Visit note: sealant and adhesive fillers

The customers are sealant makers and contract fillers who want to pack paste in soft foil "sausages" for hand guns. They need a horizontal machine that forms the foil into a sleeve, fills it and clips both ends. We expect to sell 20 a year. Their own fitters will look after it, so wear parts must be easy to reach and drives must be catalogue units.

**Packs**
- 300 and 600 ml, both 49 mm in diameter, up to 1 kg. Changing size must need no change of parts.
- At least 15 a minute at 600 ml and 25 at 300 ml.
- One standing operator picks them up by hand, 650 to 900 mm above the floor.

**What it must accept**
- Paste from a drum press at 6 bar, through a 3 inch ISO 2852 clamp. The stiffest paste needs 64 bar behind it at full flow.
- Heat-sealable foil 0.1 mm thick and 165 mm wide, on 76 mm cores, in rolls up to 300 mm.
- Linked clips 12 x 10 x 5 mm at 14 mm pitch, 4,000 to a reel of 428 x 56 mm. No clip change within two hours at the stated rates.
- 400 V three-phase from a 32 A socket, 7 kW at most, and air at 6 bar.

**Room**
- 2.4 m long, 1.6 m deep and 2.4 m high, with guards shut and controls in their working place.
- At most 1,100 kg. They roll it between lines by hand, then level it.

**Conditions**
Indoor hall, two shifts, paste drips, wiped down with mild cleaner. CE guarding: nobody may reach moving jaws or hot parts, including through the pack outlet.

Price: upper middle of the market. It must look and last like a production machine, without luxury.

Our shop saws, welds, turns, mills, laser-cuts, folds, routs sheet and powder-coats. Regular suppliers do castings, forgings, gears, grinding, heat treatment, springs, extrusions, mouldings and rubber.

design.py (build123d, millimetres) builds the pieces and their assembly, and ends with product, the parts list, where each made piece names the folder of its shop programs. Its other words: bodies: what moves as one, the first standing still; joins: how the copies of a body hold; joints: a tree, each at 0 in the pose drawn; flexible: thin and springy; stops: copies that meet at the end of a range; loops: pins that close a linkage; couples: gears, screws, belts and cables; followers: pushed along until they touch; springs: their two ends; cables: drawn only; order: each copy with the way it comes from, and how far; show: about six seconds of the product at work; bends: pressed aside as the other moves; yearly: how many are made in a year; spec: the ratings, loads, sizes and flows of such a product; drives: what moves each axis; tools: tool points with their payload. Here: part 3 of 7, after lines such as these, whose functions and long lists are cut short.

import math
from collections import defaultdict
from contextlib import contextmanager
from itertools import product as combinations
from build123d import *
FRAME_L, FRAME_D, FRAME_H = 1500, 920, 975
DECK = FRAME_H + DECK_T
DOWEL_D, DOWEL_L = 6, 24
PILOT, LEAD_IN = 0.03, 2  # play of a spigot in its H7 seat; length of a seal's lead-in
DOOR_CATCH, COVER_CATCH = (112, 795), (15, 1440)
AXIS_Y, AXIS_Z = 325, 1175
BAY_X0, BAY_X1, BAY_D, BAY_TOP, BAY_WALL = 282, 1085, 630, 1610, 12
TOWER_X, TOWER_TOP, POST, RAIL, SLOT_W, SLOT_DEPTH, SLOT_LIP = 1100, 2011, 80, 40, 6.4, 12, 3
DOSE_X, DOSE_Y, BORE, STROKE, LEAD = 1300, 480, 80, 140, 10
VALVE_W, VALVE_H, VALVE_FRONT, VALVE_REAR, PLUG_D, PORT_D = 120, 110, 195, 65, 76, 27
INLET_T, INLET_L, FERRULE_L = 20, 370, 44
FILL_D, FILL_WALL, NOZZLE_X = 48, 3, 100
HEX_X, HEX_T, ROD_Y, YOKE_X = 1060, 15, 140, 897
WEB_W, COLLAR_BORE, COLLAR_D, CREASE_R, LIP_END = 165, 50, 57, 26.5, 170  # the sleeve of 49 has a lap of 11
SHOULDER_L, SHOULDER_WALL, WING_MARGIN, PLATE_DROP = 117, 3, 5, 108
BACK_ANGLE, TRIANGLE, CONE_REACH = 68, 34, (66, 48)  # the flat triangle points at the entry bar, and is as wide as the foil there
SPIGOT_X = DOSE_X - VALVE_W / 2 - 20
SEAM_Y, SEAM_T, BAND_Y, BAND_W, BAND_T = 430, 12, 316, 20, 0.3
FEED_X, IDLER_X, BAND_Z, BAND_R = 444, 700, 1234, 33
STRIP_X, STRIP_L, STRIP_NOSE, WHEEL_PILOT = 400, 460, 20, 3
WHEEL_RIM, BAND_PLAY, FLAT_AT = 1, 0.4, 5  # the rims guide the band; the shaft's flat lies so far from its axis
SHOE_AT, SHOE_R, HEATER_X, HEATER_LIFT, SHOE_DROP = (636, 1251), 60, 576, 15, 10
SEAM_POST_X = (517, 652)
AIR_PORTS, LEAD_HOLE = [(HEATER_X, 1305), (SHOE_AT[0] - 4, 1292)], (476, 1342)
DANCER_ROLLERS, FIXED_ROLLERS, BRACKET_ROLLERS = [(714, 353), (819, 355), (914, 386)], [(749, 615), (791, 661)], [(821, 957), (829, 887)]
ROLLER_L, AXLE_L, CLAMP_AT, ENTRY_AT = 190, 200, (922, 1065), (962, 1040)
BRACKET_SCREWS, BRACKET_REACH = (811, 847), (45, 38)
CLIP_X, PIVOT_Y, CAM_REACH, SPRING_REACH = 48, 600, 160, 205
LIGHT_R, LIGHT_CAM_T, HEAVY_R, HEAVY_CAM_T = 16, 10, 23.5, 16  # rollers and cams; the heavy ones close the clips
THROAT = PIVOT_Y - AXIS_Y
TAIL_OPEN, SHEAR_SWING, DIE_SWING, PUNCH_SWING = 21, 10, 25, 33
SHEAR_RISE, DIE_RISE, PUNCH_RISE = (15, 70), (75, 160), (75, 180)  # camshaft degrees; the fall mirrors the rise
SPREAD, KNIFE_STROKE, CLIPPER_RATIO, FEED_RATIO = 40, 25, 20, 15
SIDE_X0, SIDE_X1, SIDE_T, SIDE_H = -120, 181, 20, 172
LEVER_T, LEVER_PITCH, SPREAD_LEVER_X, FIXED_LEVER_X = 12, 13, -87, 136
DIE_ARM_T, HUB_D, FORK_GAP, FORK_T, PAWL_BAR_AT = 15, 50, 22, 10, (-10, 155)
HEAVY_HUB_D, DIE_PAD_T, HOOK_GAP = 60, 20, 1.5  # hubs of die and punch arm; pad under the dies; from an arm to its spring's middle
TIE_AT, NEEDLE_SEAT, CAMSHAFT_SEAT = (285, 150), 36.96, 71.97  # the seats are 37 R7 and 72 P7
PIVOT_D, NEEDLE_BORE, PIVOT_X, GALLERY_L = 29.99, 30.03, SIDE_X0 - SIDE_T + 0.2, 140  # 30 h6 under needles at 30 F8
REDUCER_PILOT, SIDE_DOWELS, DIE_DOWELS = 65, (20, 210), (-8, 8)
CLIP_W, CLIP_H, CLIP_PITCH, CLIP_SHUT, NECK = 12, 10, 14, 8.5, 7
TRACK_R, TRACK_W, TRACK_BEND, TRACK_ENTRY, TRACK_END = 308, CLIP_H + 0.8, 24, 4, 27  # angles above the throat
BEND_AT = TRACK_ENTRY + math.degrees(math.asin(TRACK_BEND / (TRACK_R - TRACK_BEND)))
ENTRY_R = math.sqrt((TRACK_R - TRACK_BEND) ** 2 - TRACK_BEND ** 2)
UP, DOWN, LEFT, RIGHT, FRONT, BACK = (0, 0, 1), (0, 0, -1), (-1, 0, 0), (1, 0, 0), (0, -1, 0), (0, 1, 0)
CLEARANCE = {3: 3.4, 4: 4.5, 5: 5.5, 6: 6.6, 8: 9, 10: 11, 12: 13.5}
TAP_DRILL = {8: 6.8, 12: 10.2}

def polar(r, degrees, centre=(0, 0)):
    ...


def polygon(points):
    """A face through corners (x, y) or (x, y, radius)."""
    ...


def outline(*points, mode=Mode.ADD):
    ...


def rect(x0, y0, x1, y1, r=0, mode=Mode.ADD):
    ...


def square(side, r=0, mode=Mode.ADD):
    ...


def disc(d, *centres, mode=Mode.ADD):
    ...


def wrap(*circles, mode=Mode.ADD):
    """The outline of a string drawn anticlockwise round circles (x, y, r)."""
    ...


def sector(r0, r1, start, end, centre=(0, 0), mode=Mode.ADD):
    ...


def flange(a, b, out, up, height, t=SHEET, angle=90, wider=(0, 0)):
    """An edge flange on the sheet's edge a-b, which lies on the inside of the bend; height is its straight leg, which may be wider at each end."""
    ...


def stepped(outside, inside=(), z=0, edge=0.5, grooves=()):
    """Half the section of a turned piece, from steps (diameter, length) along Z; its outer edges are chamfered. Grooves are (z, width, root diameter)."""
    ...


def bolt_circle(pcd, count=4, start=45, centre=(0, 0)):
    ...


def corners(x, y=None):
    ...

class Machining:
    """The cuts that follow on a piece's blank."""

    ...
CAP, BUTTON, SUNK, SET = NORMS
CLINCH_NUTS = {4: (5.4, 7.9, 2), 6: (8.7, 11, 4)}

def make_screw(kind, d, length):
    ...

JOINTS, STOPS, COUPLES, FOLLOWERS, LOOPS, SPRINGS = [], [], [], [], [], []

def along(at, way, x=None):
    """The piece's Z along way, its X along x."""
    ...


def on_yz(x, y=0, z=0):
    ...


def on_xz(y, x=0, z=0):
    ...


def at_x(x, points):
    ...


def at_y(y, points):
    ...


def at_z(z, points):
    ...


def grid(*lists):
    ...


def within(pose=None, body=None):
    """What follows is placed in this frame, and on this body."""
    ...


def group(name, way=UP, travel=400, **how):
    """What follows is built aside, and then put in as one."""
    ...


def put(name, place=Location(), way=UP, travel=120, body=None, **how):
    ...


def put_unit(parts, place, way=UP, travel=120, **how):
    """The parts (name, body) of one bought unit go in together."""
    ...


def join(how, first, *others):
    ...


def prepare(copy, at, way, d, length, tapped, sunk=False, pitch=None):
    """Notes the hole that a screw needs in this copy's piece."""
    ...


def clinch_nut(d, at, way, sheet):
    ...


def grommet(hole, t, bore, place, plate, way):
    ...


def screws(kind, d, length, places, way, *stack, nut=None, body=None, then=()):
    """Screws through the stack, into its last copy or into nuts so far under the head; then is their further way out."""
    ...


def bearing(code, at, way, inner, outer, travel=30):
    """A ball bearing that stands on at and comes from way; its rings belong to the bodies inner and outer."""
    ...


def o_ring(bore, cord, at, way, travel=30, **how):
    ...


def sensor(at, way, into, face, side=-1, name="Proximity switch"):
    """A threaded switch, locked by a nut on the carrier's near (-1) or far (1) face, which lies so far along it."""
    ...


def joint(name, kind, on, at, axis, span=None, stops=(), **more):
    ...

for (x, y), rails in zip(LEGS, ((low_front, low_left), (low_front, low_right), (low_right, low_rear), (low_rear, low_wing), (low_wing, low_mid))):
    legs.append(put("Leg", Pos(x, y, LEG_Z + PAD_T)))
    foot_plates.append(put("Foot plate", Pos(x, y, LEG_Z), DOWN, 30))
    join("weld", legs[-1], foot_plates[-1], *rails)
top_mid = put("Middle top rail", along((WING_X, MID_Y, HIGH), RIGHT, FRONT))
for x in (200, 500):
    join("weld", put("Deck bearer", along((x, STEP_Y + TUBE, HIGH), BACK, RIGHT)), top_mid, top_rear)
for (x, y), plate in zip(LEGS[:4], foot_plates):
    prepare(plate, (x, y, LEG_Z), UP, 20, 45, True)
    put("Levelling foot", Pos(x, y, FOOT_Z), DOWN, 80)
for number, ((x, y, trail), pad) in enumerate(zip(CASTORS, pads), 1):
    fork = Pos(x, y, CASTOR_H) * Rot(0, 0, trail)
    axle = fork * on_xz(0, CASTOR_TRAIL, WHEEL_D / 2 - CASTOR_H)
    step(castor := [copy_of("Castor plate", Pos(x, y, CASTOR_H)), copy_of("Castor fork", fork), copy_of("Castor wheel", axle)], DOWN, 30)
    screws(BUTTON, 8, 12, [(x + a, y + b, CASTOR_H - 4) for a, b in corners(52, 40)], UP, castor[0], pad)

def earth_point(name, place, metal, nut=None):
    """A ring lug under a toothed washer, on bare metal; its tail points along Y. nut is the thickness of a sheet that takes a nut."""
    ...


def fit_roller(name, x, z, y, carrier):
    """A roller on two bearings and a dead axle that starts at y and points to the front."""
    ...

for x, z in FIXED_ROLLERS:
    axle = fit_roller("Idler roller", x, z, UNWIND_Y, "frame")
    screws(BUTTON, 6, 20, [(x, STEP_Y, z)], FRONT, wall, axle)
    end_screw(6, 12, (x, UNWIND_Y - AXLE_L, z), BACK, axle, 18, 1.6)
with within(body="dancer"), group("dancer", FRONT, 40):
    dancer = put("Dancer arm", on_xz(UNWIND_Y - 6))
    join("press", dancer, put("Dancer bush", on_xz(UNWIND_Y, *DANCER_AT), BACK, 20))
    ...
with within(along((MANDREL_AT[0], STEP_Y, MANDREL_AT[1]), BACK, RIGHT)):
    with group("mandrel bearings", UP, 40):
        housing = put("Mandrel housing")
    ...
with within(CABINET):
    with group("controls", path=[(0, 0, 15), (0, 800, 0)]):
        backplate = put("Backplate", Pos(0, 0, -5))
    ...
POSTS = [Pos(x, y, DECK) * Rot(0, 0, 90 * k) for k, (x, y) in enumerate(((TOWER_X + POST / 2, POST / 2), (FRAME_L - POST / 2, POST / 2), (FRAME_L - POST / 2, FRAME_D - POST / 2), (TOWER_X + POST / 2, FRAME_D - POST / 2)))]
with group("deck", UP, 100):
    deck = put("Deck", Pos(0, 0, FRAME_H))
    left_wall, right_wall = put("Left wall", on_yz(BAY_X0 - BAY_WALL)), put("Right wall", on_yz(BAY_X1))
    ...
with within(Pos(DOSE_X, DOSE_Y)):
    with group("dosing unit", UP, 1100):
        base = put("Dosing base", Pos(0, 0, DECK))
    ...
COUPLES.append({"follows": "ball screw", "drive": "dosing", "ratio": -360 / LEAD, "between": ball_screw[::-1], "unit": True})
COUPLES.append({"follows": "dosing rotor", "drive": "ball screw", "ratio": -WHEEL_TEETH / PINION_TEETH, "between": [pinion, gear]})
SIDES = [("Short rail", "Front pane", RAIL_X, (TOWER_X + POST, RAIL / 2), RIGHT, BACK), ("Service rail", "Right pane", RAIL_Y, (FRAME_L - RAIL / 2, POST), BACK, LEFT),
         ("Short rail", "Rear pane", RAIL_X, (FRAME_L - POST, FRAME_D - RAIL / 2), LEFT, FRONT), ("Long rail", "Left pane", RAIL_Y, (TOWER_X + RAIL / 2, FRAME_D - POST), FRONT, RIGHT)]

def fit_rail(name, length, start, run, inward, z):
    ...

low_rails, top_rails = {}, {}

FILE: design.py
with within(along((DOSE_X, DOSE_Y + VALVE_REAR, AXIS_Z), BACK, RIGHT)):
    with group("inlet", UP, 400):
        pipe = put("Inlet pipe", Pos(0, 0, INLET_T))
        inlet = put("Inlet flange", way=DOWN, travel=20)
        join("weld", pipe, inlet, put("Inlet ferrule", Pos(0, 0, INLET_T + INLET_L), UP, 20))
    for x in (-27, 27):
        screws(CAP, 8, 35, at_z(INLET_T, grid((x,), (-27, 27))), DOWN, inlet, block, then=[(x / 2, 0, 110), (0, -1100, 0)])
    prepare(inlet, (0, 38, INLET_T / 2), FRONT, 10, 10, True, pitch=1)
    put("Bursting disc", along((0, 38, INLET_T / 2), BACK), path=[(0, 15, 0), (0, 0, 150), (45, 0, 0), (0, -1160, 0)])
with group("tower roof", UP, RAIL + 10):
    put("Roof pane", Pos((TOWER_X + FRAME_L) / 2, FRAME_D / 2, TOWER_TOP - RAIL / 2 - SLOT_W / 2))
    for name, _, length, start, run, inward in SIDES:
        top_rails[name] = fit_rail(name, length, start, run, inward, TOWER_TOP - RAIL / 2)
for k in (0, 2, 3):
    join("press", posts[k], put("Post cap", POSTS[k] * Pos(0, 0, TOWER_TOP - DECK), UP, 20))  # held by crush ribs

# ---------------------------------------------------------------- roller bracket in the deck's opening


def bracket_side(reach):
    """Hangs from the deck by a flange, which is folded towards +Z; its slots lie so far out, and square the rollers to the web."""
    with BuildSketch() as side:
        outline((794, DECK - 3), (794, 862, 10), (915, 862, 10), (1000, 975, 10), (955, 1038, 6), (955, 1086, 5), (890, 1086, 5), (890, DECK - 9, 6), (870, DECK - 9, 3), (870, DECK - 3))
    extrude(side.sketch, 3)
    flange((794, DECK - 3, 3), (870, DECK - 3, 3), BACK, UP, 52, 3)
    with BuildSketch(Plane.XZ.offset(-DECK)) as slots:
        with Locations(*grid(BRACKET_SCREWS, (reach,))):
            SlotOverall(22, CLEARANCE[6])
    extrude(slots.sketch, -3, mode=Mode.SUBTRACT)


def make_front_bracket():
    with BuildPart() as part:
        bracket_side(BRACKET_REACH[0])
        cuts = Machining(part, "Front bracket")
        cuts.hole(CLINCH_NUTS[6][0], 3.2, (*CLAMP_AT, 3))
        cuts.fixing_holes()
    return part.part


def make_rear_bracket():
    with BuildPart() as part:
        bracket_side(BRACKET_REACH[1])
        mirror(about=Plane.XY, mode=Mode.REPLACE)
        cuts = Machining(part, "Rear bracket")
        cuts.hole(CLINCH_NUTS[6][0], 3.2, (*CLAMP_AT, 0))
        cuts.fixing_holes()
    return part.part


def make_entry_cheek():
    with BuildPart() as part:
        with BuildSketch():
            wrap((0, 0, 14), (math.dist(CLAMP_AT, ENTRY_AT), 0, 17))
        extrude(amount=5)
        Machining(part, "Entry cheek").fixing_holes()
    return part.part


def make_entry_bar():
    # The foil's last turn before the shoulder
    with BuildPart() as part:
        with BuildSketch():
            disc(30)
        extrude(amount=AXLE_L - 10)
        Machining(part, "Entry bar").fixing_holes()
    return part.part


def make_clamp_lever():
    with BuildPart() as part:
        revolve(stepped([(6, 12), (14, 10), (19, 24)], z=-12, edge=0.5), Axis.Z)
        with BuildSketch(Plane.XZ):
            outline((0, 22), (64, 36, 3), (63, 43, 3), (0, 33))
        extrude(amount=7, both=True)
    return part.part


with group("roller bracket", UP, 140):
    front_side = put("Front bracket", on_xz(AXIS_Y - AXLE_L / 2))
    axles = [fit_roller("Guide roller", x, z, AXIS_Y + AXLE_L / 2, "frame") for x, z in BRACKET_ROLLERS]
    rear_side = put("Rear bracket", on_xz(AXIS_Y + AXLE_L / 2), BACK, 20)
    for plate, side in ((front_side, -1), (rear_side, 1)):
        clinch_nut(6, *at_y(AXIS_Y + side * (AXLE_L / 2 + 3), [CLAMP_AT]), (0, side, 0), plate)
    for axle, (x, z) in zip(axles, BRACKET_ROLLERS):
        screws(BUTTON, 6, 20, [(x, AXIS_Y - AXLE_L / 2 - 3, z)], BACK, front_side, axle)
        screws(BUTTON, 6, 20, [(x, AXIS_Y + AXLE_L / 2 + 3, z)], FRONT, rear_side, axle)
screws(CAP, 6, 16, at_z(DECK + 3, grid(BRACKET_SCREWS, (AXIS_Y - AXLE_L / 2 - BRACKET_REACH[0],))), DOWN, front_side, deck)
screws(CAP, 6, 16, at_z(DECK + 3, grid(BRACKET_SCREWS, (AXIS_Y + AXLE_L / 2 + BRACKET_REACH[1],))), DOWN, rear_side, deck, top_mid)

# ---------------------------------------------------------------- former and filling tube, built about the tube's axis


def make_hexagon_plate():
    with BuildPart() as part:
        with BuildSketch():
            outline((ROD_Y + 24, 0, 18), (80, 96, 10), (-80, 96, 10), (-ROD_Y - 24, 0, 18), (-80, -96, 10), (80, -96, 10))
            disc(FILL_D + 0.3, mode=Mode.SUBTRACT)
        extrude(amount=HEX_T)
        Machining(part, "Hexagon plate").fixing_holes()
    return part.part


def make_tube_socket():
    # Seals the filling tube, so that the former comes off on its own
    with BuildPart() as part:
        revolve(stepped([(150, BAY_X1 - HEX_X - HEX_T), (FILL_D + 8, 20)], [(FILL_D + 4.8, 4), (FILL_D + 0.2, 10), (FILL_D - 2 * FILL_WALL, 16)]), Axis.Z)
        Machining(part, "Tube socket").fixing_holes()
    return part.part


def make_feed_pipe():
    with BuildPart() as part:
        with BuildSketch():
            disc(FILL_D)
            disc(FILL_D - 2 * FILL_WALL, mode=Mode.SUBTRACT)
        extrude(amount=SPIGOT_X - HEX_X - HEX_T - 30)
    return part.part


def make_feed_spigot():
    # Two bolts through the valve block lie in its groove and take the thrust
    with BuildPart() as part:
        revolve(stepped([(FILL_D, 42), (39.92, 18)], [(FILL_D - 2 * FILL_WALL, 10), (28, 50)], edge=1, grooves=[(26.8, 10.4, 37.6), (49, 4, 35.2)]), Axis.Z)
    return part.part


def make_former_rest():
    with BuildPart() as part:
        with BuildSketch():
            rect(0, 0, 40, 40)
        extrude(amount=180)
        Machining(part, "Former rest").fixing_holes()
    return part.part


def make_former_latch():
    with BuildPart() as part:
        with BuildSketch():
            outline((BAY_X1, 97), (BAY_X1, 128), (HEX_X - 14, 128, 5), (HEX_X - 14, 86, 3), (HEX_X, 86), (HEX_X, 97, 1))
        extrude(amount=20)
        Machining(part, "Former latch").fixing_holes()
    return part.part


def make_latch_screw():
    with BuildPart() as part:
        revolve(stepped([(10, 50), (24, 6), (16, 26), (22, 10)], z=-50, edge=2), Axis.Z)
    return part.part


def make_filling_tube():
    # Its chamfered end leads into the socket's O-ring
    with BuildPart() as part:
        revolve(stepped([(FILL_D, HEX_X + HEX_T + 13 - NOZZLE_X)], FILL_D - 2 * FILL_WALL, edge=1), Axis.Z)
    return part.part


def make_tube_flange():
    with BuildPart() as part:
        revolve(stepped([(60, 22), (155, 12)], FILL_D + 0.1, z=-34, edge=1), Axis.Z)
        Machining(part, "Tube flange").fixing_holes()
    return part.part


def make_former_rod():
    with BuildPart() as part:
        revolve(stepped([(30, HEX_X - YOKE_X - 8)]), Axis.Z)
        Machining(part, "Former rod").fixing_holes()
    return part.part


def make_former_yoke():
    with BuildPart() as part:
        with BuildSketch():
            wrap((-ROD_Y, 0, 17), (0, -4, 34), (ROD_Y, 0, 17), (0, 4, 34))
            disc(COLLAR_BORE + 0.5, mode=Mode.SUBTRACT)
        extrude(amount=8)
        Machining(part, "Former yoke").fixing_holes()
    return part.part


# The shoulder is a flat triangle between two cones, and unrolls flat together with its collar: every strand of the foil travels the same length.
# Its Z starts at the yoke. Each side is drawn as the right one; reach is how far its cone's apex lies behind the tip, on the triangle's side.
def shoulder_apex(reach):
    across, down = polar(reach, 90 - TRIANGLE)
    return Vector(-across, down * math.sin(math.radians(BACK_ANGLE)) - CREASE_R, SHOULDER_L + down * math.cos(math.radians(BACK_ANGLE)))


def crease(reach, angle):
    """The collar's edge, so many degrees round from the tip: each point is as far from the apex as it is in the flat foil."""
    apex, (across, down), at = shoulder_apex(reach), polar(reach, 90 - TRIANGLE), polar(CREASE_R, angle - 90)
    rise, flat = apex.Z - SHOULDER_L, CREASE_R * math.radians(angle) + across
    fall = (flat ** 2 + down ** 2 - math.dist(at, (apex.X, apex.Y)) ** 2 - rise ** 2) / (2 * (down + rise))
    return Vector(*at, SHOULDER_L - fall)


def shoulder_cone(reach, depth=0):
    """All that lies under one wing's face, or so deep under it."""
    apex = shoulder_apex(reach)
    feet = [apex + (at - apex) * (apex.Z + 40) / (apex.Z - at.Z) for at in (crease(reach, angle) for angle in range(0, 190, 10))]
    back = [Vector(-90, foot.Y, foot.Z) for foot in (feet[-1], feet[0])]
    base = Face(Wire([Edge.make_spline(feet), *Wire.make_polygon([feet[-1], *back, feet[0]], close=False).edges()]))
    return Pos(0, -0.8 * depth, -1.4 * depth) * Solid.make_loft([base.outer_wire(), Vertex(*apex)], ruled=True)


def wing_rim(reach, angle, margin):
    """Where the cone's line through that point of the collar's edge passes the foil's edge by the margin."""
    apex = shoulder_apex(reach)
    return apex + (crease(reach, angle) - apex) * (WEB_W / 2 + margin - apex.X) / (CREASE_R * math.radians(angle) - apex.X)


def make_shoulder_side(reach):
    collar, angles = Solid.make_cylinder(COLLAR_D / 2, SHOULDER_L), range(-10, 190, 10)
    with BuildPart(mode=Mode.PRIVATE) as offcut:  # squares the wing's rim
        for angle in angles[1:]:
            line, run = crease(reach, angle) - shoulder_apex(reach), crease(reach, angle + 1) - crease(reach, angle)
            with BuildSketch(Plane(wing_rim(reach, angle, WING_MARGIN), x_dir=line, z_dir=line.cross(run).cross(line))):
                rect(0, -8, 90, 8)
        loft()
    with BuildPart() as part:
        add(shoulder_cone(reach))
        add(shoulder_cone(reach, SHOULDER_WALL) - collar, mode=Mode.SUBTRACT)
        with BuildSketch():
            with BuildLine():
                edge = Spline([tuple(wing_rim(reach, angle, 2 * WING_MARGIN))[:2] for angle in range(0, LIP_END + 1, 10)])
                Polyline(edge @ 1, (0, 0), (0, (edge @ 0).Y), edge @ 0)
            make_face()
            sector(10, COLLAR_D / 2 + 1, 0, LIP_END - 90)
            rect(0, -2 * PLATE_DROP, WEB_W, -PLATE_DROP, mode=Mode.SUBTRACT)
            disc(COLLAR_BORE, mode=Mode.SUBTRACT)
        extrude(amount=2 * SHOULDER_L, mode=Mode.INTERSECT)
        add(offcut.part - collar, mode=Mode.SUBTRACT)
        for angle in angles:  # the lip's land
            with BuildSketch(Plane((0, 0, crease(reach, angle).Z), x_dir=polar(1, angle - 90), z_dir=polar(1, angle - 180))):
                rect(CREASE_R - 4, 0, CREASE_R + 3, 30)
        loft(mode=Mode.SUBTRACT)
    return part.part


def make_forming_shoulder():
    # The front lip folds its edge of the foil 9 sooner than the rear one, and so lays it under the other. Face and lips are polished
    with BuildPart() as part:
        add(mirror(make_shoulder_side(CONE_REACH[0]), Plane.YZ, mode=Mode.PRIVATE))
        add(make_shoulder_side(CONE_REACH[1]))
    return part.part


def make_sizing_ring():
    # Sets the sleeve's diameter to 49
    with BuildPart() as part:
        revolve(stepped([(80, 25)], FILL_D + 1.4, edge=2), Axis.Z)
        cuts = Machining(part, "Sizing ring")
        cuts.hole(3, 16, (*polar(40, 200), 12.5), way=polar(1, 20))
        cuts.fixing_holes()
    return part.part


def make_seam_strip():
    # Backs the seam under the band, and lets the sleeve slide. Its nose is a ramp, and the girth over it is 153 in a sleeve of 154
    top = BAND_Z - BAND_R - BAND_T - AXIS_Z
    with BuildPart() as part:
        with BuildSketch(Plane.YZ):
            outline((20, 0), (top, 0), (top, STRIP_L - STRIP_NOSE), (FILL_D / 2 + 0.2, STRIP_L), (20, STRIP_L))
        extrude(amount=5, both=True)
        with BuildSketch():
            disc(FILL_D)
        extrude(amount=STRIP_L, mode=Mode.SUBTRACT)
    return part.part


def make_window_plate():
    # Shuts the left wall's window, and comes off sideways when the former is changed
    with BuildPart() as part:
        with BuildSketch():
            rect(-190, -140, 190, 125, 8)
            disc(FILL_D + 4, mode=Mode.SUBTRACT)
            rect(0, -FILL_D / 2 - 2, 200, FILL_D / 2 + 2, mode=Mode.SUBTRACT)
        extrude(amount=3)
        Machining(part, "Window plate").fixing_holes()
    return part.part


def make_brake_housing():
    with BuildPart() as part:
        revolve(stepped([(84, 130)], [(64, 10), (FILL_D + 4, 120)]), Axis.Z)
        Machining(part, "Brake housing").fixing_holes()
    return part.part


def make_brake_ring():
    # Drags on the sleeve and so sets how firm the pack is
    with BuildPart() as part:
        revolve(stepped([(64, 12)], FILL_D, edge=1), Axis.Z)
    return part.part


def make_brake_gland():
    # Its three screws squeeze the ring
    with BuildPart() as part:
        with BuildSketch():
            disc(84)
            disc(FILL_D + 4, mode=Mode.SUBTRACT)
        extrude(amount=5)
        Machining(part, "Brake gland").fixing_holes()
    return part.part

with within(on_yz(0, AXIS_Y, AXIS_Z)):
    rest = put("Former rest", along((-90, -136, BAY_X1 - 40), RIGHT, BACK), DOWN, 20)
    screws(CAP, 8, 50, at_z(BAY_X1 - 40, grid((-55, 55), (-116,))), UP, rest, right_wall)
    with group("feed pipe", DOWN, 220):
        feed_pipe = put("Feed pipe", Pos(0, 0, HEX_X + HEX_T + 30))
        socket = put("Tube socket", Pos(0, 0, HEX_X + HEX_T), DOWN, 20)
        join("weld", feed_pipe, socket, put("Feed spigot", Pos(0, 0, SPIGOT_X), UP, 20))
        o_ring(35, 3, (0, 0, SPIGOT_X + 51), UP)
    screws(SUNK, 6, 20, at_z(HEX_X + HEX_T, bolt_circle(125)), UP, socket, right_wall)
    screws(CAP, 10, 140, grid((-FILL_D / 2, FILL_D / 2), (VALVE_H / 2,), (SPIGOT_X + 32,)), FRONT, block, nut=VALVE_H, then=[(0, 0, 400)])
    o_ring(47, 3, (0, 0, HEX_X + HEX_T + 2), DOWN)
    with group("former", DOWN, 1150):
        tube = put("Filling tube", Pos(0, 0, NOZZLE_X))
        tube_flange = put("Tube flange", Pos(0, 0, HEX_X), UP, 80)
        join("weld", tube, tube_flange)
        hexagon = put("Hexagon plate", Pos(0, 0, HEX_X), UP, 40)
        screws(SUNK, 5, 25, at_z(HEX_X + HEX_T, bolt_circle(84, 2)), DOWN, hexagon, tube_flange)
        rods = [put("Former rod", Pos(side * ROD_Y, 0, YOKE_X + 8), DOWN, 20) for side in (-1, 1)]
        for side, rod in zip((-1, 1), rods):
            screws(SUNK, 8, 40, [(side * ROD_Y, 0, HEX_X + HEX_T)], DOWN, hexagon, rod)
    for at in at_z(HEX_X - 12, bolt_circle(125, start=0)):
        screws(CAP, 8, 35, [at], UP, tube_flange, hexagon, socket, then=[(-90, 0, 0)] * (at[1] < -1) + [(0, 600, 0)])
    with group("collar", DOWN, 1100):
        shoulder = put("Forming shoulder", Pos(0, 0, YOKE_X + 8))
        yoke = put("Former yoke", Pos(0, 0, YOKE_X), DOWN, 20)
        join("weld", yoke, shoulder)
        screws(BUTTON, 4, 20, at_z(YOKE_X + 8, bolt_circle(68, 2, 0)), DOWN, yoke, put("Sizing ring", Pos(0, 0, YOKE_X - 25), DOWN, 20))
    for side, rod in zip((-1, 1), rods):
        screws(SUNK, 8, 40, [(side * ROD_Y, 0, YOKE_X)], UP, yoke, rod)
    latch = put("Former latch", along((-10, 0, 0), RIGHT, UP) * Rot(180, 0, 0) * Pos(0, 0, -20), BACK, 30)
    for copy in (latch, right_wall):
        prepare(copy, (0, 113, HEX_X - 14), UP, 10, 50, copy == right_wall)
    put("Latch screw", along((0, 113, HEX_X - 14), DOWN), DOWN, 55)
    join("glue", tube, put("Seam strip", Pos(0, 0, STRIP_X), BACK, 20))
    with group("foil brake", DOWN, 190):
        window = put("Window plate", Pos(0, 0, BAY_X0 - BAY_WALL - 3))
        brake_housing = put("Brake housing", Pos(0, 0, BAY_X0 - BAY_WALL - 133), DOWN, 20)
        screws(BUTTON, 5, 16, at_z(BAY_X0 - BAY_WALL, [polar(35, a) for a in (90, 180, 270)]), DOWN, window, brake_housing)
        put("Brake ring", Pos(0, 0, BAY_X0 - BAY_WALL - 135), DOWN, 20)
        screws(CAP, 4, 16, at_z(BAY_X0 - BAY_WALL - 140, bolt_circle(74, 3, 90)), UP, put("Brake gland", Pos(0, 0, BAY_X0 - BAY_WALL - 140), DOWN, 20), brake_housing)
    screws(BUTTON, 6, 12, at_z(BAY_X0 - BAY_WALL - 3, grid((-180, 180), (-110, 95))), UP, window, left_wall)
sensor((BAY_X0 - 34, 260, 1423), RIGHT, left_wall, 22)  # sees the lower edge of the hood's cheek
screws(SUNK, 5, 25, at_x(BAY_X0, [COVER_CATCH]), LEFT, left_wall, put("Catch magnet", along(*at_x(BAY_X0 - BAY_WALL, [COVER_CATCH]), LEFT), LEFT, 20))
THROUGH_THE_DOOR = [(0, 0, -320), (0, -500, 0)]
with group("entry bar", path=THROUGH_THE_DOOR):
    entry = put("Entry bar", on_xz(AXIS_Y + AXLE_L / 2 - 5, *ENTRY_AT))
    reach = Vector(ENTRY_AT[0] - CLAMP_AT[0], 0, ENTRY_AT[1] - CLAMP_AT[1])
    cheeks = [put("Entry cheek", along((CLAMP_AT[0], AXIS_Y + side * (AXLE_L / 2 - 5), CLAMP_AT[1]), (0, side, 0), reach), (0, side, 0), 20) for side in (-1, 1)]
    screws(SUNK, 6, 20, at_y(AXIS_Y - AXLE_L / 2, [ENTRY_AT]), BACK, cheeks[0], entry)
    screws(SUNK, 6, 20, at_y(AXIS_Y + AXLE_L / 2, [ENTRY_AT]), FRONT, cheeks[1], entry)
for side, cheek, angle in ((-1, cheeks[0], 222), (1, cheeks[1], 242)):
    at, hang = (CLAMP_AT[0], AXIS_Y + side * (AXLE_L / 2 - 5), CLAMP_AT[1]), polar(1, angle)
    prepare(cheek, at, (0, side, 0), 6, 12, False)
    put("Clamp lever", along(at, (0, -side, 0), (hang[0], 0, hang[1])), path=[(0, -15 * side, 0), *THROUGH_THE_DOOR])

# ---------------------------------------------------------------- band sealer and foil feed
# The band carries the shoe's heat to the seam and draws the foil, in step with the paste that pushes the sleeve off the tube.
# Its silicone grips wheel and foil (friction 0.5), and slides on the shoes' PTFE: the wheel gives it 105 N, the shoes take 27, and it pulls the foil with 44.


def make_sealer_base():
    with BuildPart() as part:
        with BuildSketch():
            rect(484, 412, 678, 522, 4)
        extrude(amount=10)
        Machining(part, "Sealer base").fixing_holes()
    return part.part


def make_sealer_post():
    with BuildPart() as part:
        with BuildSketch():
            rect(-7.5, 0, 7.5, 50)
        extrude(amount=382)
        Machining(part, "Sealer post").fixing_holes()
    return part.part


def make_sealer_plate():
    with BuildPart() as part:
        with BuildSketch():
            outline((510, 1055), (660, 1055), (660, 1192, 6), (735, 1192, 6), (735, 1320, 8), (670, 1382, 8), (482, 1382, 8), (403, 1303, 8), (403, 1192, 6), (510, 1192, 6))
            disc(12, *AIR_PORTS, mode=Mode.SUBTRACT)
            disc(22, LEAD_HOLE, mode=Mode.SUBTRACT)
        extrude(amount=SEAM_T)
        cuts = Machining(part, "Sealer plate")
        cuts.hole(28, SEAM_T + 0.2, (FEED_X, BAND_Z, 0), (IDLER_X, BAND_Z, 0), way=UP, fit=True)  # each wheel's rear bearing is its pilot
        cuts.hole(36, WHEEL_PILOT, (FEED_X, BAND_Z, 0), way=UP, fit=True, through=False)
        cuts.fixing_holes()
    return part.part


def make_wheel_housing():
    with BuildPart() as part:
        with BuildSketch():
            square(50)
        extrude(amount=92)
        cuts = Machining(part, "Wheel housing")
        cuts.hole(28, 92.2, (0, 0, 92), fit=True)
        cuts.fixing_holes()
    return part.part


def make_bearing_spacer():
    # Stands between the outer rings
    with BuildPart() as part:
        revolve(stepped([(27.9, 76 + WHEEL_PILOT)], 23, edge=0.3), Axis.Z)
    return part.part


def make_band_wheel():
    with BuildPart() as part:
        revolve(stepped([(16.5, 1), (2 * (BAND_R + WHEEL_RIM), 22)], [(12.02, 18), (0, 5)], edge=0.2, grooves=[(2 - BAND_PLAY / 2, BAND_W + BAND_PLAY, 2 * BAND_R)]), Axis.Z)
        Machining(part, "Band wheel").fixing_holes()
    return part.part


def make_wheel_shaft():
    with BuildPart() as part:
        with BuildSketch():
            disc(12)
        extrude(amount=146)
        Machining(part, "Wheel shaft").keyseat(6, FLAT_AT, 132, 144)  # the flat for the wheel's set screw
    return part.part


def make_wheel_collar():
    with BuildPart() as part:
        revolve(stepped([(24, 11 - WHEEL_PILOT), (16.5, 1)], 12.02, edge=0.3), Axis.Z)
        Machining(part, "Wheel collar").fixing_holes()
    return part.part


def make_sealing_band():
    with BuildPart() as part:
        with BuildSketch():
            wrap((FEED_X, BAND_Z, BAND_R + BAND_T), (IDLER_X, BAND_Z, BAND_R + BAND_T), (*SHOE_AT, SHOE_R + BAND_T))
            wrap((FEED_X, BAND_Z, BAND_R), (IDLER_X, BAND_Z, BAND_R), (*SHOE_AT, SHOE_R), mode=Mode.SUBTRACT)
        extrude(amount=BAND_W)
    return part.part


def make_feed_reducer():
    with BuildPart() as part:
        with BuildSketch():
            square(82, 6)
        extrude(amount=8)
        revolve(stepped([(62, 56)], edge=1), Axis.Z)
        revolve(stepped([(36 - PILOT, WHEEL_PILOT - 0.5)], 26.4, z=0.5 - WHEEL_PILOT), Axis.Z)
        with BuildSketch(Plane.XY.offset(56)):
            square(60, 5)
        extrude(amount=12)
        with BuildSketch():
            disc(26.4)
        extrude(amount=68, mode=Mode.SUBTRACT)
        Machining(part, "Feed reducer").fixing_holes()
    return part.part


def make_feed_reducer_output():
    with BuildPart() as part:
        revolve(stepped([(26, 43.8)], [(12, 28), (0, 3.8), (10.2, 12)], z=1), Axis.Z)
    return part.part


def make_feed_reducer_input():
    with BuildPart() as part:
        revolve(stepped([(10, 11.8), (26, 22)], [(0, 14.8), (14, 19)], z=33.2), Axis.Z)
    return part.part


def make_feed_stator():
    with BuildPart() as part:
        with BuildSketch():
            square(60, 5)
        extrude(amount=6)
        with BuildSketch():
            disc(50)
        extrude(amount=94)
        with BuildSketch(Plane.XY.offset(10)):
            disc(30.4)
        extrude(amount=70, mode=Mode.SUBTRACT)
        with BuildSketch():
            disc(14.4)
        extrude(amount=10, mode=Mode.SUBTRACT)
        Machining(part, "Feed stator").fixing_holes()
    return part.part


def make_feed_rotor():
    with BuildPart() as part:
        revolve(stepped([(14, 30.2), (30, 69.6)], z=-20), Axis.Z)
    return part.part


def slide_body(width, height, depth, stroke, start):
    """An air slide's body on z = 0, with the slot in which the table's piston lug runs from start."""
    with BuildSketch() as case:
        rect(-width / 2, 0, width / 2, height, 2)
    with BuildSketch(Plane.XY.offset(depth)) as slot:
        rect(-8.1, start, 8.1, start + 20 + stroke)
    extrude(case.sketch, depth)
    extrude(slot.sketch, -12.1, mode=Mode.SUBTRACT)


def clamp_outline():
    outline((-14, 0, 3), (14, 0, 3), (40, 26, 2), (40, 35, 2), (-40, 35, 2), (-40, 26, 2))


def make_heater_slide():
    # Air presses the shoe down; the slide's own spring lifts its 9 N off the foil whenever the air is dumped
    with BuildPart() as part:
        slide_body(44, 90, 45, 20, HEATER_LIFT)  # 5 of the stroke are spare, so the shoe presses
        with BuildSketch():
            rect(-20, 79, 20, 93, 2)
        extrude(amount=66)
        with BuildSketch(Plane.XZ.offset(-117)):  # stroke adjusters
            disc(8, (-10, 55), (10, 55))
        extrude(amount=24)
        Machining(part, "Heater slide").fixing_holes()
    return part.part


def make_heater_table():
    with BuildPart() as part:
        with BuildSketch(Plane.XY.offset(45.1)):
            rect(-22, -16, 22, 63, 2)
        extrude(amount=19.9)
        with BuildSketch(Plane.XY.offset(33)):
            rect(-8, 20, 8, 40)
        extrude(amount=12.1)
        Machining(part, "Heater table").fixing_holes()
    return part.part


def make_tension_slide():
    with BuildPart() as part:
        slide_body(34, 92, 58, 20, 35)  # 10 of the stroke are spare, so the band stays taut
        Machining(part, "Tension slide").fixing_holes()
    return part.part


def make_tension_table():
    with BuildPart() as part:
        with BuildSketch(Plane.XY.offset(58.1)):
            rect(-11, 15, 11, 88, 2)
        extrude(amount=11.9)
        with BuildSketch(Plane.XY.offset(46)):
            rect(-8, 35 + SHOE_DROP, 8, 55 + SHOE_DROP)
        extrude(amount=12.1)
        Machining(part, "Tension table").fixing_holes()
    return part.part


def make_heater_arm():
    with BuildPart() as part:
        with BuildSketch():
            outline((0, 0), (50, 0), (50, 76), (38, 76), (38, 12, 6.5), (0, 12))
        extrude(amount=46)
        Machining(part, "Heater arm").fixing_holes()
    return part.part


def make_heater_shoe():
    with BuildPart() as part:
        with BuildSketch():
            rect(0, 0, 22, 38)
        extrude(amount=165)
        cuts = Machining(part, "Heater shoe")
        cuts.hole(10, 112, (11, 12, 0), way=UP, fit=True, through=False)
        cuts.fixing_holes()
    return part.part


def make_heater_clamp():
    with BuildPart() as part:
        with BuildSketch():
            clamp_outline()
        extrude(amount=5)
        Machining(part, "Heater clamp").fixing_holes()
    return part.part


def make_heat_barrier():
    # Keeps the shoe's heat off the slide
    with BuildPart() as part:
        with BuildSketch():
            clamp_outline()
        extrude(amount=2)
        Machining(part, "Heat barrier").fixing_holes()
    return part.part


def make_cartridge_heater():
    with BuildPart() as part:
        with BuildSketch(Plane.YZ):
            disc(9.96)
        extrude(amount=100)
        with BuildSketch(Plane.YZ):
            rect(-23, -7, 6, 14, 2)
        extrude(amount=-15)
        with BuildSketch(Plane((-7.5, -18, 10), z_dir=(-0.1, 0, 1))):
            disc(7)
        extrude(amount=92)
    return part.part


def make_tension_shoe():
    with BuildPart() as part:
        with BuildSketch():
            sector(20, SHOE_R, 48, 126)
            rect(-60, 0, 60, 38, mode=Mode.SUBTRACT)
            rect(-9, 16, 9, 45, 2)
        extrude(amount=45)
        fillet([e for e in part.edges().filter_by(Axis.Z) if abs(abs(e.center().X) - 9) < 0.1 and abs(e.center().Y - 38) < 0.1], 5.5)
        Machining(part, "Tension shoe").fixing_holes()
    return part.part


def make_slide_shield():
    # Shields the tensioner's table
    with BuildPart() as part:
        with BuildSketch():
            outline((-14, 0, 2), (14, 0, 2), (44, 30, 4), (44, 72, 4), (-6, 72, 4), (-14, 40, 4))
        extrude(amount=3)
        Machining(part, "Slide shield").fixing_holes()
    return part.part


with group("sealer", UP, 400):
    sealer_base = put("Sealer base", Pos(0, 0, DECK))
    sealer_posts = [put("Sealer post", Pos(x, SEAM_Y + SEAM_T, DECK + 10)) for x in SEAM_POST_X]
    plate = put("Sealer plate", on_xz(SEAM_Y + SEAM_T), FRONT, 20)
    for post, x in zip(sealer_posts, SEAM_POST_X):
        screws(SUNK, 6, 20, grid((x,), (SEAM_Y + 24, SEAM_Y + 50), (DECK,)), UP, sealer_base, post)
        screws(SUNK, 6, 20, grid((x,), (SEAM_Y,), (1075, 1365)), BACK, plate, post)
    grommet(22, SEAM_T, 16, on_xz(SEAM_Y + SEAM_T, *LEAD_HOLE), plate, FRONT)
    wheels, wheel_shafts = [], []
    for x, body in ((FEED_X, "foil feed"), (IDLER_X, "band idler")):
        with within(on_xz(SEAM_Y, x, BAND_Z)):
            with group(body, UP, 60):
                wheel_housing = put("Wheel housing")
                put("Bearing spacer", Pos(0, 0, 8 - WHEEL_PILOT), UP, 90)
                screws(SET, 5, 10, [(0, -23.95, 46)], BACK, wheel_housing)
                bearing("6001", (0, 0, 8 - WHEEL_PILOT), DOWN, body, "frame")
                bearing("6001", (0, 0, 84), UP, body, "frame")
                with within(body=body):
                    wheel_shafts.append(put("Wheel shaft", Pos(0, 0, -36), UP, 150))
                    wheels.append(put("Band wheel", Pos(0, 0, 92), UP, 30))
                    screws(SET, 5, 25, [(FLAT_AT + 25, 0, 102)], LEFT, wheels[-1])  # set in threadlocker
                    screws(SET, 4, 6, [(12, 0, -8)], LEFT, put("Wheel collar", Pos(0, 0, -12), DOWN, 40))
            screws(SUNK, 5, 25, at_z(-SEAM_T, corners(18)), UP, plate, wheel_housing)
            joint(body, "hinge", "frame", (0, 0, 46), DOWN)
    with within(along((FEED_X, SEAM_Y + SEAM_T, BAND_Z), BACK, RIGHT)):
        feed_gear = put_unit([("Feed reducer", "frame"), ("Feed reducer output", "foil feed"), ("Feed reducer input", "feed rotor")], Location(), UP, 40)
        screws(CAP, 5, 20, at_z(8, corners(34)), DOWN, feed_gear[0], plate)
        feed_motor = put_unit([("Feed stator", "frame"), ("Feed rotor", "feed rotor")], Pos(0, 0, 68), UP, 30)
        join("clamp", feed_gear[1], wheel_shafts[0])
        join("clamp", feed_gear[2], feed_motor[1])
        screws(CAP, 4, 16, at_z(74, bolt_circle(70)), DOWN, feed_motor[0], feed_gear[0])
        joint("feed rotor", "hinge", "frame", (0, 0, 100), UP)
    heater_slide = put_unit([("Heater slide", "frame"), ("Heater table", "seam heater")], on_xz(SEAM_Y, HEATER_X, 1260), FRONT, 20)
    screws(CAP, 5, 20, at_y(SEAM_Y + SEAM_T, grid((HEATER_X,), (1275, 1335))), FRONT, plate, heater_slide[0])
    tension_slide = put_unit([("Tension slide", "frame"), ("Tension table", "band tensioner")], on_xz(SEAM_Y, SHOE_AT[0] - 4, 1246), FRONT, 20)
    screws(CAP, 5, 20, at_y(SEAM_Y + SEAM_T, grid((SHOE_AT[0] - 4,), (1262, 1322))), FRONT, plate, tension_slide[0])
    screws(BUTTON, 4, 8, at_z(1341, grid((SHOE_AT[0] - 4,), (SEAM_Y - 14, SEAM_Y - 34))), DOWN, put("Slide shield", along((SHOE_AT[0] - 4, SEAM_Y - 3, 1341), DOWN, RIGHT), UP, 20), tension_slide[0])
    with within(body="seam heater"):
        heater_arm = put("Heater arm", on_yz(HEATER_X - 23, BAND_Y - 1, 1244), FRONT, 20)
        screws(CAP, 5, 20, at_y(BAND_Y + 37, grid((HEATER_X,), (1280, 1308))), BACK, heater_arm, heater_slide[1])
        with group("heater", FRONT, 40):
            heater = put("Heater shoe", on_yz(HEATER_X - 81, BAND_Y - 1, BAND_Z - BAND_R))
            put("Cartridge heater", Pos(HEATER_X - 81, BAND_Y + 10, BAND_Z - BAND_R + 12), LEFT, 110)
            screws(SET, 4, 6, [(HEATER_X - 20, BAND_Y + 20.98, BAND_Z - BAND_R + 12)], FRONT, heater)
            earth_point("heater", along((HEATER_X - 45, BAND_Y + 21, BAND_Z - 5), BACK, DOWN), heater)
            heater_clamp = [put(name, on_xz(BAND_Y - y, HEATER_X + 4, 1221), FRONT, 20) for name, y in (("Heat barrier", 1), ("Heater clamp", 3))]
            screws(CAP, 4, 16, at_y(BAND_Y - 8, grid((HEATER_X - 2, HEATER_X + 10), (1232,))), BACK, *heater_clamp, heater)
        screws(CAP, 4, 16, at_y(BAND_Y - 8, grid((HEATER_X - 14, HEATER_X + 14), (1250,))), BACK, *heater_clamp, heater_arm)
    with within(body="band tensioner"):
        shoe = put("Tension shoe", on_xz(BAND_Y + 44, *SHOE_AT), FRONT, 20)
        screws(CAP, 4, 55, at_y(BAND_Y - 1, grid((SHOE_AT[0],), (1275, 1299))), BACK, shoe, tension_slide[1])
    band = put("Sealing band", on_xz(BAND_Y + BAND_W), in_place="wound")
screws(CAP, 6, 16, at_z(DECK + 10, grid((494, 668), (423, 511))), DOWN, sealer_base, deck)
joint("seam heater", "slide", "frame", (HEATER_X, SEAM_Y - 45, 1290), UP, (0, HEATER_LIFT), [(heater, band), heater_slide])
joint("band tensioner", "slide", "frame", (SHOE_AT[0] - 4, SEAM_Y - 58, 1300), UP, (-SHOE_DROP, 0), [tension_slide, (shoe, band)])
COUPLES.append({"follows": "feed rotor", "drive": "foil feed", "ratio": FEED_RATIO, "between": feed_gear[:0:-1], "unit": True})
COUPLES.append({"follows": "band idler", "drive": "foil feed", "between": wheels[::-1], "belt": band})


# ---------------------------------------------------------------- clipper
# Seen along the tube, with the pivot shaft at the origin, the throat at (-THROAT, 0) and the camshaft at (CAM_REACH, 0).


def cam_outline(swing, rise, roller_r):
    """The cam that swings an upper arm shut by a harmonic law; turned over, it serves a lower arm."""
    def roller(turn):
        share = min(max((180 - abs(180 - turn % 360) - rise[0]) / (rise[1] - rise[0]), 0), 1)
        at = polar(CAM_REACH, TAIL_OPEN + swing * (1 - math.cos(math.pi * share)) / 2, (-CAM_REACH, 0))
        return Vector(*at).rotate(Axis.Z, -turn)
    track = [roller(k * 2.5) + (roller(k * 2.5 + 0.01) - roller(k * 2.5 - 0.01)).normalized().cross(Vector(UP)) * (roller_r + 0.02) for k in range(144)]
    add(Face(Wire([Edge.make_spline(track, periodic=True)])))


def on_tail(swing, reach=CAM_REACH, side=1):
    return polar(reach, side * (TAIL_OPEN + swing))


def tail(swing, hub_r, length=SPRING_REACH, side=1, tip_r=12, hub_d=HUB_D):
    """An arm's tail, and the hole for its hub."""
    wrap((0, 0, hub_r), (*on_tail(swing, length, side), tip_r))
    disc(hub_d + 0.2, mode=Mode.SUBTRACT)


def fork_tail(swing, side, spring):
    """One cheek of the fork that holds a heavy roller."""
    tail(swing, 42, CAM_REACH, side, 22, HEAVY_HUB_D)
    if spring:
        wrap((*on_tail(swing, side=side), 14), (*on_tail(swing, SPRING_REACH, side), 12))


def jaw_band(r0, r1, low, high, mode=Mode.ADD):
    """A band about the pivot, between two angles above the throat."""
    sector(r0, r1, 180 - high, 180 - low, mode=mode)


def guide_outline():
    jaw_band(258, TRACK_R + 18, 0.3, 14.5)
    jaw_band(TRACK_R - 14, TRACK_R + 18, 10, TRACK_END)
    outline((-262, 48), (-221, 50, 5), (-221, 74, 5), (-262, 74))
    jaw_band(262, TRACK_R - 14, 14.5, 20, Mode.SUBTRACT)


def clip_ways():
    """The punch's channel, and the track whose bend brings the linked clips square into it, feet down. The punch shears the first one off on the track's edge."""
    jaw_band(THROAT - CLIP_W / 2 - 0.4, THROAT + CLIP_W / 2 + 0.4, -2, 16)
    add(Rot(0, 0, -TRACK_ENTRY) * polygon([(-ENTRY_R, -TRACK_W / 2), (-THROAT, -TRACK_W / 2), (-THROAT, TRACK_W / 2), (-ENTRY_R, TRACK_W / 2)]))
    sector(TRACK_BEND - TRACK_W / 2, TRACK_BEND + TRACK_W / 2, 180 - BEND_AT, 270 - TRACK_ENTRY, polar(TRACK_R - TRACK_BEND, 180 - BEND_AT))
    jaw_band(TRACK_R - TRACK_W / 2, TRACK_R + TRACK_W / 2, BEND_AT, TRACK_END + 2)


def up_track(angle, length):
    """The point so far up the track's tangent at that angle."""
    return polar(length, 90 - angle, polar(TRACK_R, 180 - angle))


def pawl_place(angle, length, x, side):
    """A pawl of that length, x from the clipper's middle, with its tip in the track at that angle."""
    return along((*up_track(angle, length), CLIP_X + x * side), (0, 0, side), (*polar(1, 270 - angle), 0))


def side_plate():
    rect(-45, -SIDE_H, 305, SIDE_H, 8)


def make_clipper_base():
    with BuildPart() as part:
        with BuildSketch():
            rect(SIDE_X0 - SIDE_T, 530, SIDE_X1 + SIDE_T, 908, 8)
        extrude(amount=20)
        cuts = Machining(part, "Clipper base")
        cuts.hole(DOWEL_D, 20.2, *at_z(20, BASE_DOWELS), fit=True)
        cuts.fixing_holes()
    return part.part


def make_left_side_plate():
    with BuildPart() as part:
        with BuildSketch():
            side_plate()
            disc(62, (CAM_REACH, 0), mode=Mode.SUBTRACT)
        extrude(amount=SIDE_T)
        cuts = Machining(part, "Left side plate")
        cuts.hole(30, SIDE_T + 0.2, (0, 0, SIDE_T), fit=True)
        cuts.hole(72, 17.6, (CAM_REACH, 0, SIDE_T), fit=True, through=False)  # this bearing floats
        cuts.hole(DOWEL_D, 15, *grid(SIDE_DOWELS, (-SIDE_H,), (SIDE_T / 2,)), way=BACK, fit=True, through=False)
        cuts.fixing_holes()
    return part.part


def make_right_side_plate():
    with BuildPart() as part:
        with BuildSketch():
            side_plate()
        extrude(amount=-SIDE_T)
        cuts = Machining(part, "Right side plate")
        cuts.hole(30, SIDE_T + 0.2, (0, 0, -SIDE_T), way=UP, fit=True)
        cuts.hole(CAMSHAFT_SEAT, 17, (CAM_REACH, 0, -SIDE_T), way=UP, fit=True, through=False)
        cuts.hole(REDUCER_PILOT, SIDE_T + 0.2, (CAM_REACH, 0, -SIDE_T), way=UP, fit=True)
        cuts.hole(DOWEL_D, 15, *grid(SIDE_DOWELS, (-SIDE_H,), (-SIDE_T / 2,)), way=BACK, fit=True, through=False)
        cuts.fixing_holes()
    return part.part


def hook_grooves():
    """One groove (place along the tie bar, width, root diameter) in the plane of each arm's spring."""
    return [(x - HOOK_GAP - SIDE_X0 - 2, 4, 13) for x in sorted(spring_faces.values())]


def make_tie_bar():
    # Two anchor the arms' springs, in grooves that keep them clear of the cams; the third carries the feed pawls
    with BuildPart() as part:
        revolve(stepped([(16, SIDE_X1 - SIDE_X0)], edge=0, grooves=hook_grooves()), Axis.Z)
        Machining(part, "Tie bar").fixing_holes()
    return part.part


def make_pivot_shaft():
    # Grease goes in at both ends, and comes out between the two bearings of each hub
    length = SIDE_X1 - SIDE_X0 + 2 * SIDE_T - 0.4
    with BuildPart() as part:
        with BuildSketch():
            disc(PIVOT_D)
        extrude(amount=length)
        cuts = Machining(part, "Pivot shaft")
        cuts.hole(TAP_DRILL[12], GALLERY_L, (0, 0, 0), way=UP, through=False)
        cuts.hole(TAP_DRILL[12], GALLERY_L, (0, 0, length), through=False)
        cuts.hole(2.5, PIVOT_D / 2 - 2, *((PIVOT_D / 2, 0, x - PIVOT_X) for x in grease_holes), way=LEFT)
        cuts.fixing_holes()
    return part.part


def make_end_screw():
    return make_screw(BUTTON, 12, 25)


def make_grease_screw():
    with BuildPart() as part:
        add(make_end_screw())
        with BuildSketch():
            disc(3)
        extrude(amount=-25, mode=Mode.SUBTRACT)
    return part.part


def make_grease_nipple():
    with BuildPart() as part:
        revolve(stepped([(6, 5.5), (8, 3), (5, 3), (6.5, 4)], z=-5.5), Axis.Z)
    return part.part


def make_camshaft():
    with BuildPart() as part:
        revolve(stepped([(35.01, SIDE_X1 - SIDE_X0 + 86)], edge=1), Axis.Z)
        cuts = Machining(part, "Camshaft")
        cuts.keyseat(10, 12.5, 17, 80)
        cuts.keyseat(10, 12.5, SIDE_X1 - SIDE_X0 - 183, SIDE_X1 - SIDE_X0 + 17)
        cuts.keyseat(10, 12.5, SIDE_X1 - SIDE_X0 + 42, SIDE_X1 - SIDE_X0 + 82)
        cuts.fixing_holes()
    return part.part


def make_shear_cam():
    with BuildPart() as part:
        with BuildSketch():
            cam_outline(SHEAR_SWING, SHEAR_RISE, LIGHT_R)
        extrude(amount=LIGHT_CAM_T)
        cuts = Machining(part, "Shear cam")
        cuts.hole(35.04, LIGHT_CAM_T + 0.2, (0, 0, LIGHT_CAM_T), fit=True)
        cuts.keyway(10.1, 20.8)
    return part.part


def make_holder_cam():
    with BuildPart() as part:
        with BuildSketch():
            cam_outline(DIE_SWING, DIE_RISE, LIGHT_R)
        extrude(amount=LIGHT_CAM_T)
        cuts = Machining(part, "Holder cam")
        cuts.hole(35.04, LIGHT_CAM_T + 0.2, (0, 0, LIGHT_CAM_T), fit=True)
        cuts.keyway(10.1, 20.8)
    return part.part


def make_die_cam():
    with BuildPart() as part:
        with BuildSketch():
            cam_outline(DIE_SWING, DIE_RISE, HEAVY_R)
        extrude(amount=HEAVY_CAM_T)
        cuts = Machining(part, "Die cam")
        cuts.hole(35.04, HEAVY_CAM_T + 0.2, (0, 0, HEAVY_CAM_T), fit=True)
        cuts.keyway(10.1, 20.8)
    return part.part


def make_punch_cam():
    with BuildPart() as part:
        with BuildSketch():
            cam_outline(PUNCH_SWING, PUNCH_RISE, HEAVY_R)
        extrude(amount=HEAVY_CAM_T)
        cuts = Machining(part, "Punch cam")
        cuts.hole(35.04, HEAVY_CAM_T + 0.2, (0, 0, HEAVY_CAM_T), fit=True)
        cuts.keyway(10.1, 20.8)
    return part.part


def make_cam_spacer_8_5():
    # The last one is faced to suit, so that the row of cams and spacers is as long as the tie bars
    with BuildPart() as part:
        revolve(stepped([(48, 8.5)], 35.2), Axis.Z)
        cuts = Machining(part, "Cam spacer 8.5")
        cuts.keyway(10.2, 20.8)
    return part.part


def make_cam_spacer_13():
    with BuildPart() as part:
        revolve(stepped([(48, 13)], 35.2), Axis.Z)
        cuts = Machining(part, "Cam spacer 13")
        cuts.keyway(10.2, 20.8)
    return part.part


def make_cam_spacer_28():
    with BuildPart() as part:
        revolve(stepped([(48, 28)], 35.2), Axis.Z)
        cuts = Machining(part, "Cam spacer 28")
        cuts.keyway(10.2, 20.8)
    return part.part


def make_cam_spacer_29_5():
    with BuildPart() as part:
        revolve(stepped([(48, 29.5)], 35.2), Axis.Z)
        cuts = Machining(part, "Cam spacer 29.5")
        cuts.keyway(10.2, 20.8)
    return part.part


def make_cam_spacer_34():
    with BuildPart() as part:
        revolve(stepped([(48, 34)], 35.2), Axis.Z)
        cuts = Machining(part, "Cam spacer 34")
        cuts.keyway(10.2, 20.8)
    return part.part


def make_cam_spacer_39():
    with BuildPart() as part:
        revolve(stepped([(48, 39)], 35.2), Axis.Z)
        cuts = Machining(part, "Cam spacer 39")
        cuts.keyway(10.2, 20.8)
    return part.part


def make_arm_hub_28():
    with BuildPart() as part:
        revolve(stepped([(HUB_D, 28)], 36), Axis.Z)
        cuts = Machining(part, "Arm hub 28")
        cuts.hole(NEEDLE_SEAT, 28.2, (0, 0, 28), fit=True)
    return part.part


def make_arm_hub_45():
    with BuildPart() as part:
        revolve(stepped([(HEAVY_HUB_D, 45)], 36), Axis.Z)
        cuts = Machining(part, "Arm hub 45")
        cuts.hole(NEEDLE_SEAT, 45.2, (0, 0, 45), fit=True)
    return part.part


def make_arm_hub_74():
    with BuildPart() as part:
        revolve(stepped([(HEAVY_HUB_D, 74)], 36), Axis.Z)
        cuts = Machining(part, "Arm hub 74")
        cuts.hole(NEEDLE_SEAT, 74.2, (0, 0, 74), fit=True)
    return part.part


def make_pivot_ring():
    # Faced to suit, so that the row of arms keeps 0.1 of play
    with BuildPart() as part:
        revolve(stepped([(47, 3.96)], 30.1, edge=0.3), Axis.Z)
    return part.part


def make_thrust_washer():
    with BuildPart() as part:
        revolve(stepped([(47, 0.96)], 30.1, edge=0), Axis.Z)  # sold 0 to 0.05 under size
    return part.part


def make_needle_bearing_12():
    with BuildPart() as part:
        revolve(stepped([(37, 12)], NEEDLE_BORE, edge=0.3), Axis.Z)
    return part.part


def make_needle_bearing_20():
    with BuildPart() as part:
        revolve(stepped([(37, 20)], NEEDLE_BORE, edge=0.3), Axis.Z)
    return part.part


def make_shaft_link():
    # Ties the two shafts together beside the heavy cams, so that neither bends
    with BuildPart() as part:
        with BuildSketch():
            wrap((0, 0, 34), (CAM_REACH, 0, 44))
        extrude(amount=20)
        cuts = Machining(part, "Shaft link")
        cuts.hole(9, 20.2, *at_z(20, grid((55, 100), (-20, 20))))
        cuts.hole(30, 20.2, (0, 0, 20), fit=True)
        cuts.hole(49.96, 20.2, (CAM_REACH, 0, 20), fit=True)
        cuts.hole(3, 20, (CAM_REACH + 44, 0, 10), way=LEFT)  # grease way
        cuts.fixing_holes()
    return part.part


def make_link_bearing():
    with BuildPart() as part:
        revolve(stepped([(50, 20)], 40, edge=0.3), Axis.Z)
    return part.part


def make_link_bearing_ring():
    with BuildPart() as part:
        revolve(stepped([(39.95, 22)], 35.01, z=-1, edge=0.3), Axis.Z)
    return part.part


def make_roller_stud():
    with BuildPart() as part:
        revolve(stepped([(11.99, 11.5), (17, 2)], edge=0.3), Axis.Z)
        Machining(part, "Roller stud").fixing_holes()
    return part.part


def make_track_roller():
    with BuildPart() as part:
        revolve(stepped([(27, 0.5), (2 * HEAVY_R, 20), (27, 0.5)], 17, edge=0.3), Axis.Z)
    return part.part


def make_roller_pin():
    with BuildPart() as part:
        with BuildSketch():
            disc(17)
        extrude(amount=LEVER_T + FORK_GAP + FORK_T)
    return part.part


def make_shear_lever():
    with BuildPart() as part:
        with BuildSketch():
            wrap((0, 0, 36), (-118, 26, 20))
            rect(-222, 6, -112, 46, 8)
            wrap((*on_tail(SHEAR_SWING, 235), 12), (*SHEAR_LUG, 9))
            tail(SHEAR_SWING, 28, 235)
        extrude(amount=LEVER_T)
        cuts = Machining(part, "Shear lever")
        cuts.hole(6, LEVER_T + 0.2, (*SHEAR_LUG, LEVER_T))
        cuts.fixing_holes()
    return part.part


def make_shear_shim():
    # Leaves 2 between the blades of a pair
    with BuildPart() as part:
        with BuildSketch():
            rect(-222, 6, -116, 46, 6)
        extrude(amount=6)
        Machining(part, "Shear shim").fixing_holes()
    return part.part


def make_shear_spacer():
    with BuildPart() as part:
        with BuildSketch():
            rect(8, 0, 44, 53)
        extrude(amount=100)
        Machining(part, "Shear spacer").fixing_holes()
    return part.part


def make_shear_blade():
    # Its 90 degree notch gathers the sleeve from 70 to 7 across
    with BuildPart() as part:
        with BuildSketch():
            outline((-THROAT - 46, -30, 3), (-THROAT - 35, -30, 2), (-THROAT, NECK / math.sqrt(2), NECK / 2), (-THROAT + 35, -30, 2), (-THROAT + 46, -30, 3), (-THROAT + 46, 8, 6), (-118, 8, 5), (-118, 42, 5), (-THROAT - 30, 42, 12), (-THROAT - 46, 20, 12))
        extrude(amount=5)
        Machining(part, "Shear blade").fixing_holes()
    return part.part


def make_spreader_cylinder():
    # Both work off one valve, and the camshaft waits at 72 degrees until both end switches report
    with BuildPart() as part:
        with BuildSketch():
            rect(-56, -24, 56, 24, 4)
        extrude(amount=76)
        with BuildSketch(Plane.XY.offset(12)):
            disc(32.2)
        extrude(amount=56, mode=Mode.SUBTRACT)
        with BuildSketch(Plane.XY.offset(60)):
            disc(16.2)
        extrude(amount=20, mode=Mode.SUBTRACT)
        with BuildSketch(Plane.XY.offset(16)):
            disc(16.2, (-38, 0), (38, 0))
        extrude(amount=62, mode=Mode.SUBTRACT)
        Machining(part, "Spreader cylinder").fixing_holes()
    return part.part


def make_spreader_yoke():
    with BuildPart() as part:
        with BuildSketch(Plane.XY.offset(78)):
            rect(-54, -21, 54, 21, 3)
        extrude(amount=12)
        with BuildSketch(Plane.XY.offset(12)):
            disc(32)
        extrude(amount=16)
        with BuildSketch(Plane.XY.offset(18)):
            disc(16, (-38, 0), (0, 0), (38, 0))
        extrude(amount=60)
        Machining(part, "Spreader yoke").fixing_holes()
    return part.part


def make_die_arm():
    with BuildPart() as part:
        with BuildSketch():
            outline((-300, -41, 3), (-300, -62, 3), (-200, -100, 40), (-70, -114, 40), (70, -80), polar(44, 133), (-110, -41, 60))
            disc(88)
            fork_tail(DIE_SWING, -1, False)
        extrude(amount=DIE_ARM_T)
        cuts = Machining(part, "Die arm")
        cuts.hole(17, DIE_ARM_T + 0.2, (*on_tail(DIE_SWING, side=-1), DIE_ARM_T), fit=True)
        cuts.hole(DOWEL_D, 14, *((u - THROAT, -41, DIE_ARM_T / 2) for u in DIE_DOWELS), way=FRONT, fit=True, through=False)
        cuts.fixing_holes()
    return part.part


def make_die_pad():
    # Widens the die arm's nose, so that both dies stand over it
    with BuildPart() as part:
        with BuildSketch():
            outline((-THROAT - 25, -41), (-THROAT - 25, -60, 3), (-THROAT + 25, -74, 3), (-THROAT + 25, -41))
        extrude(amount=DIE_PAD_T)
    return part.part
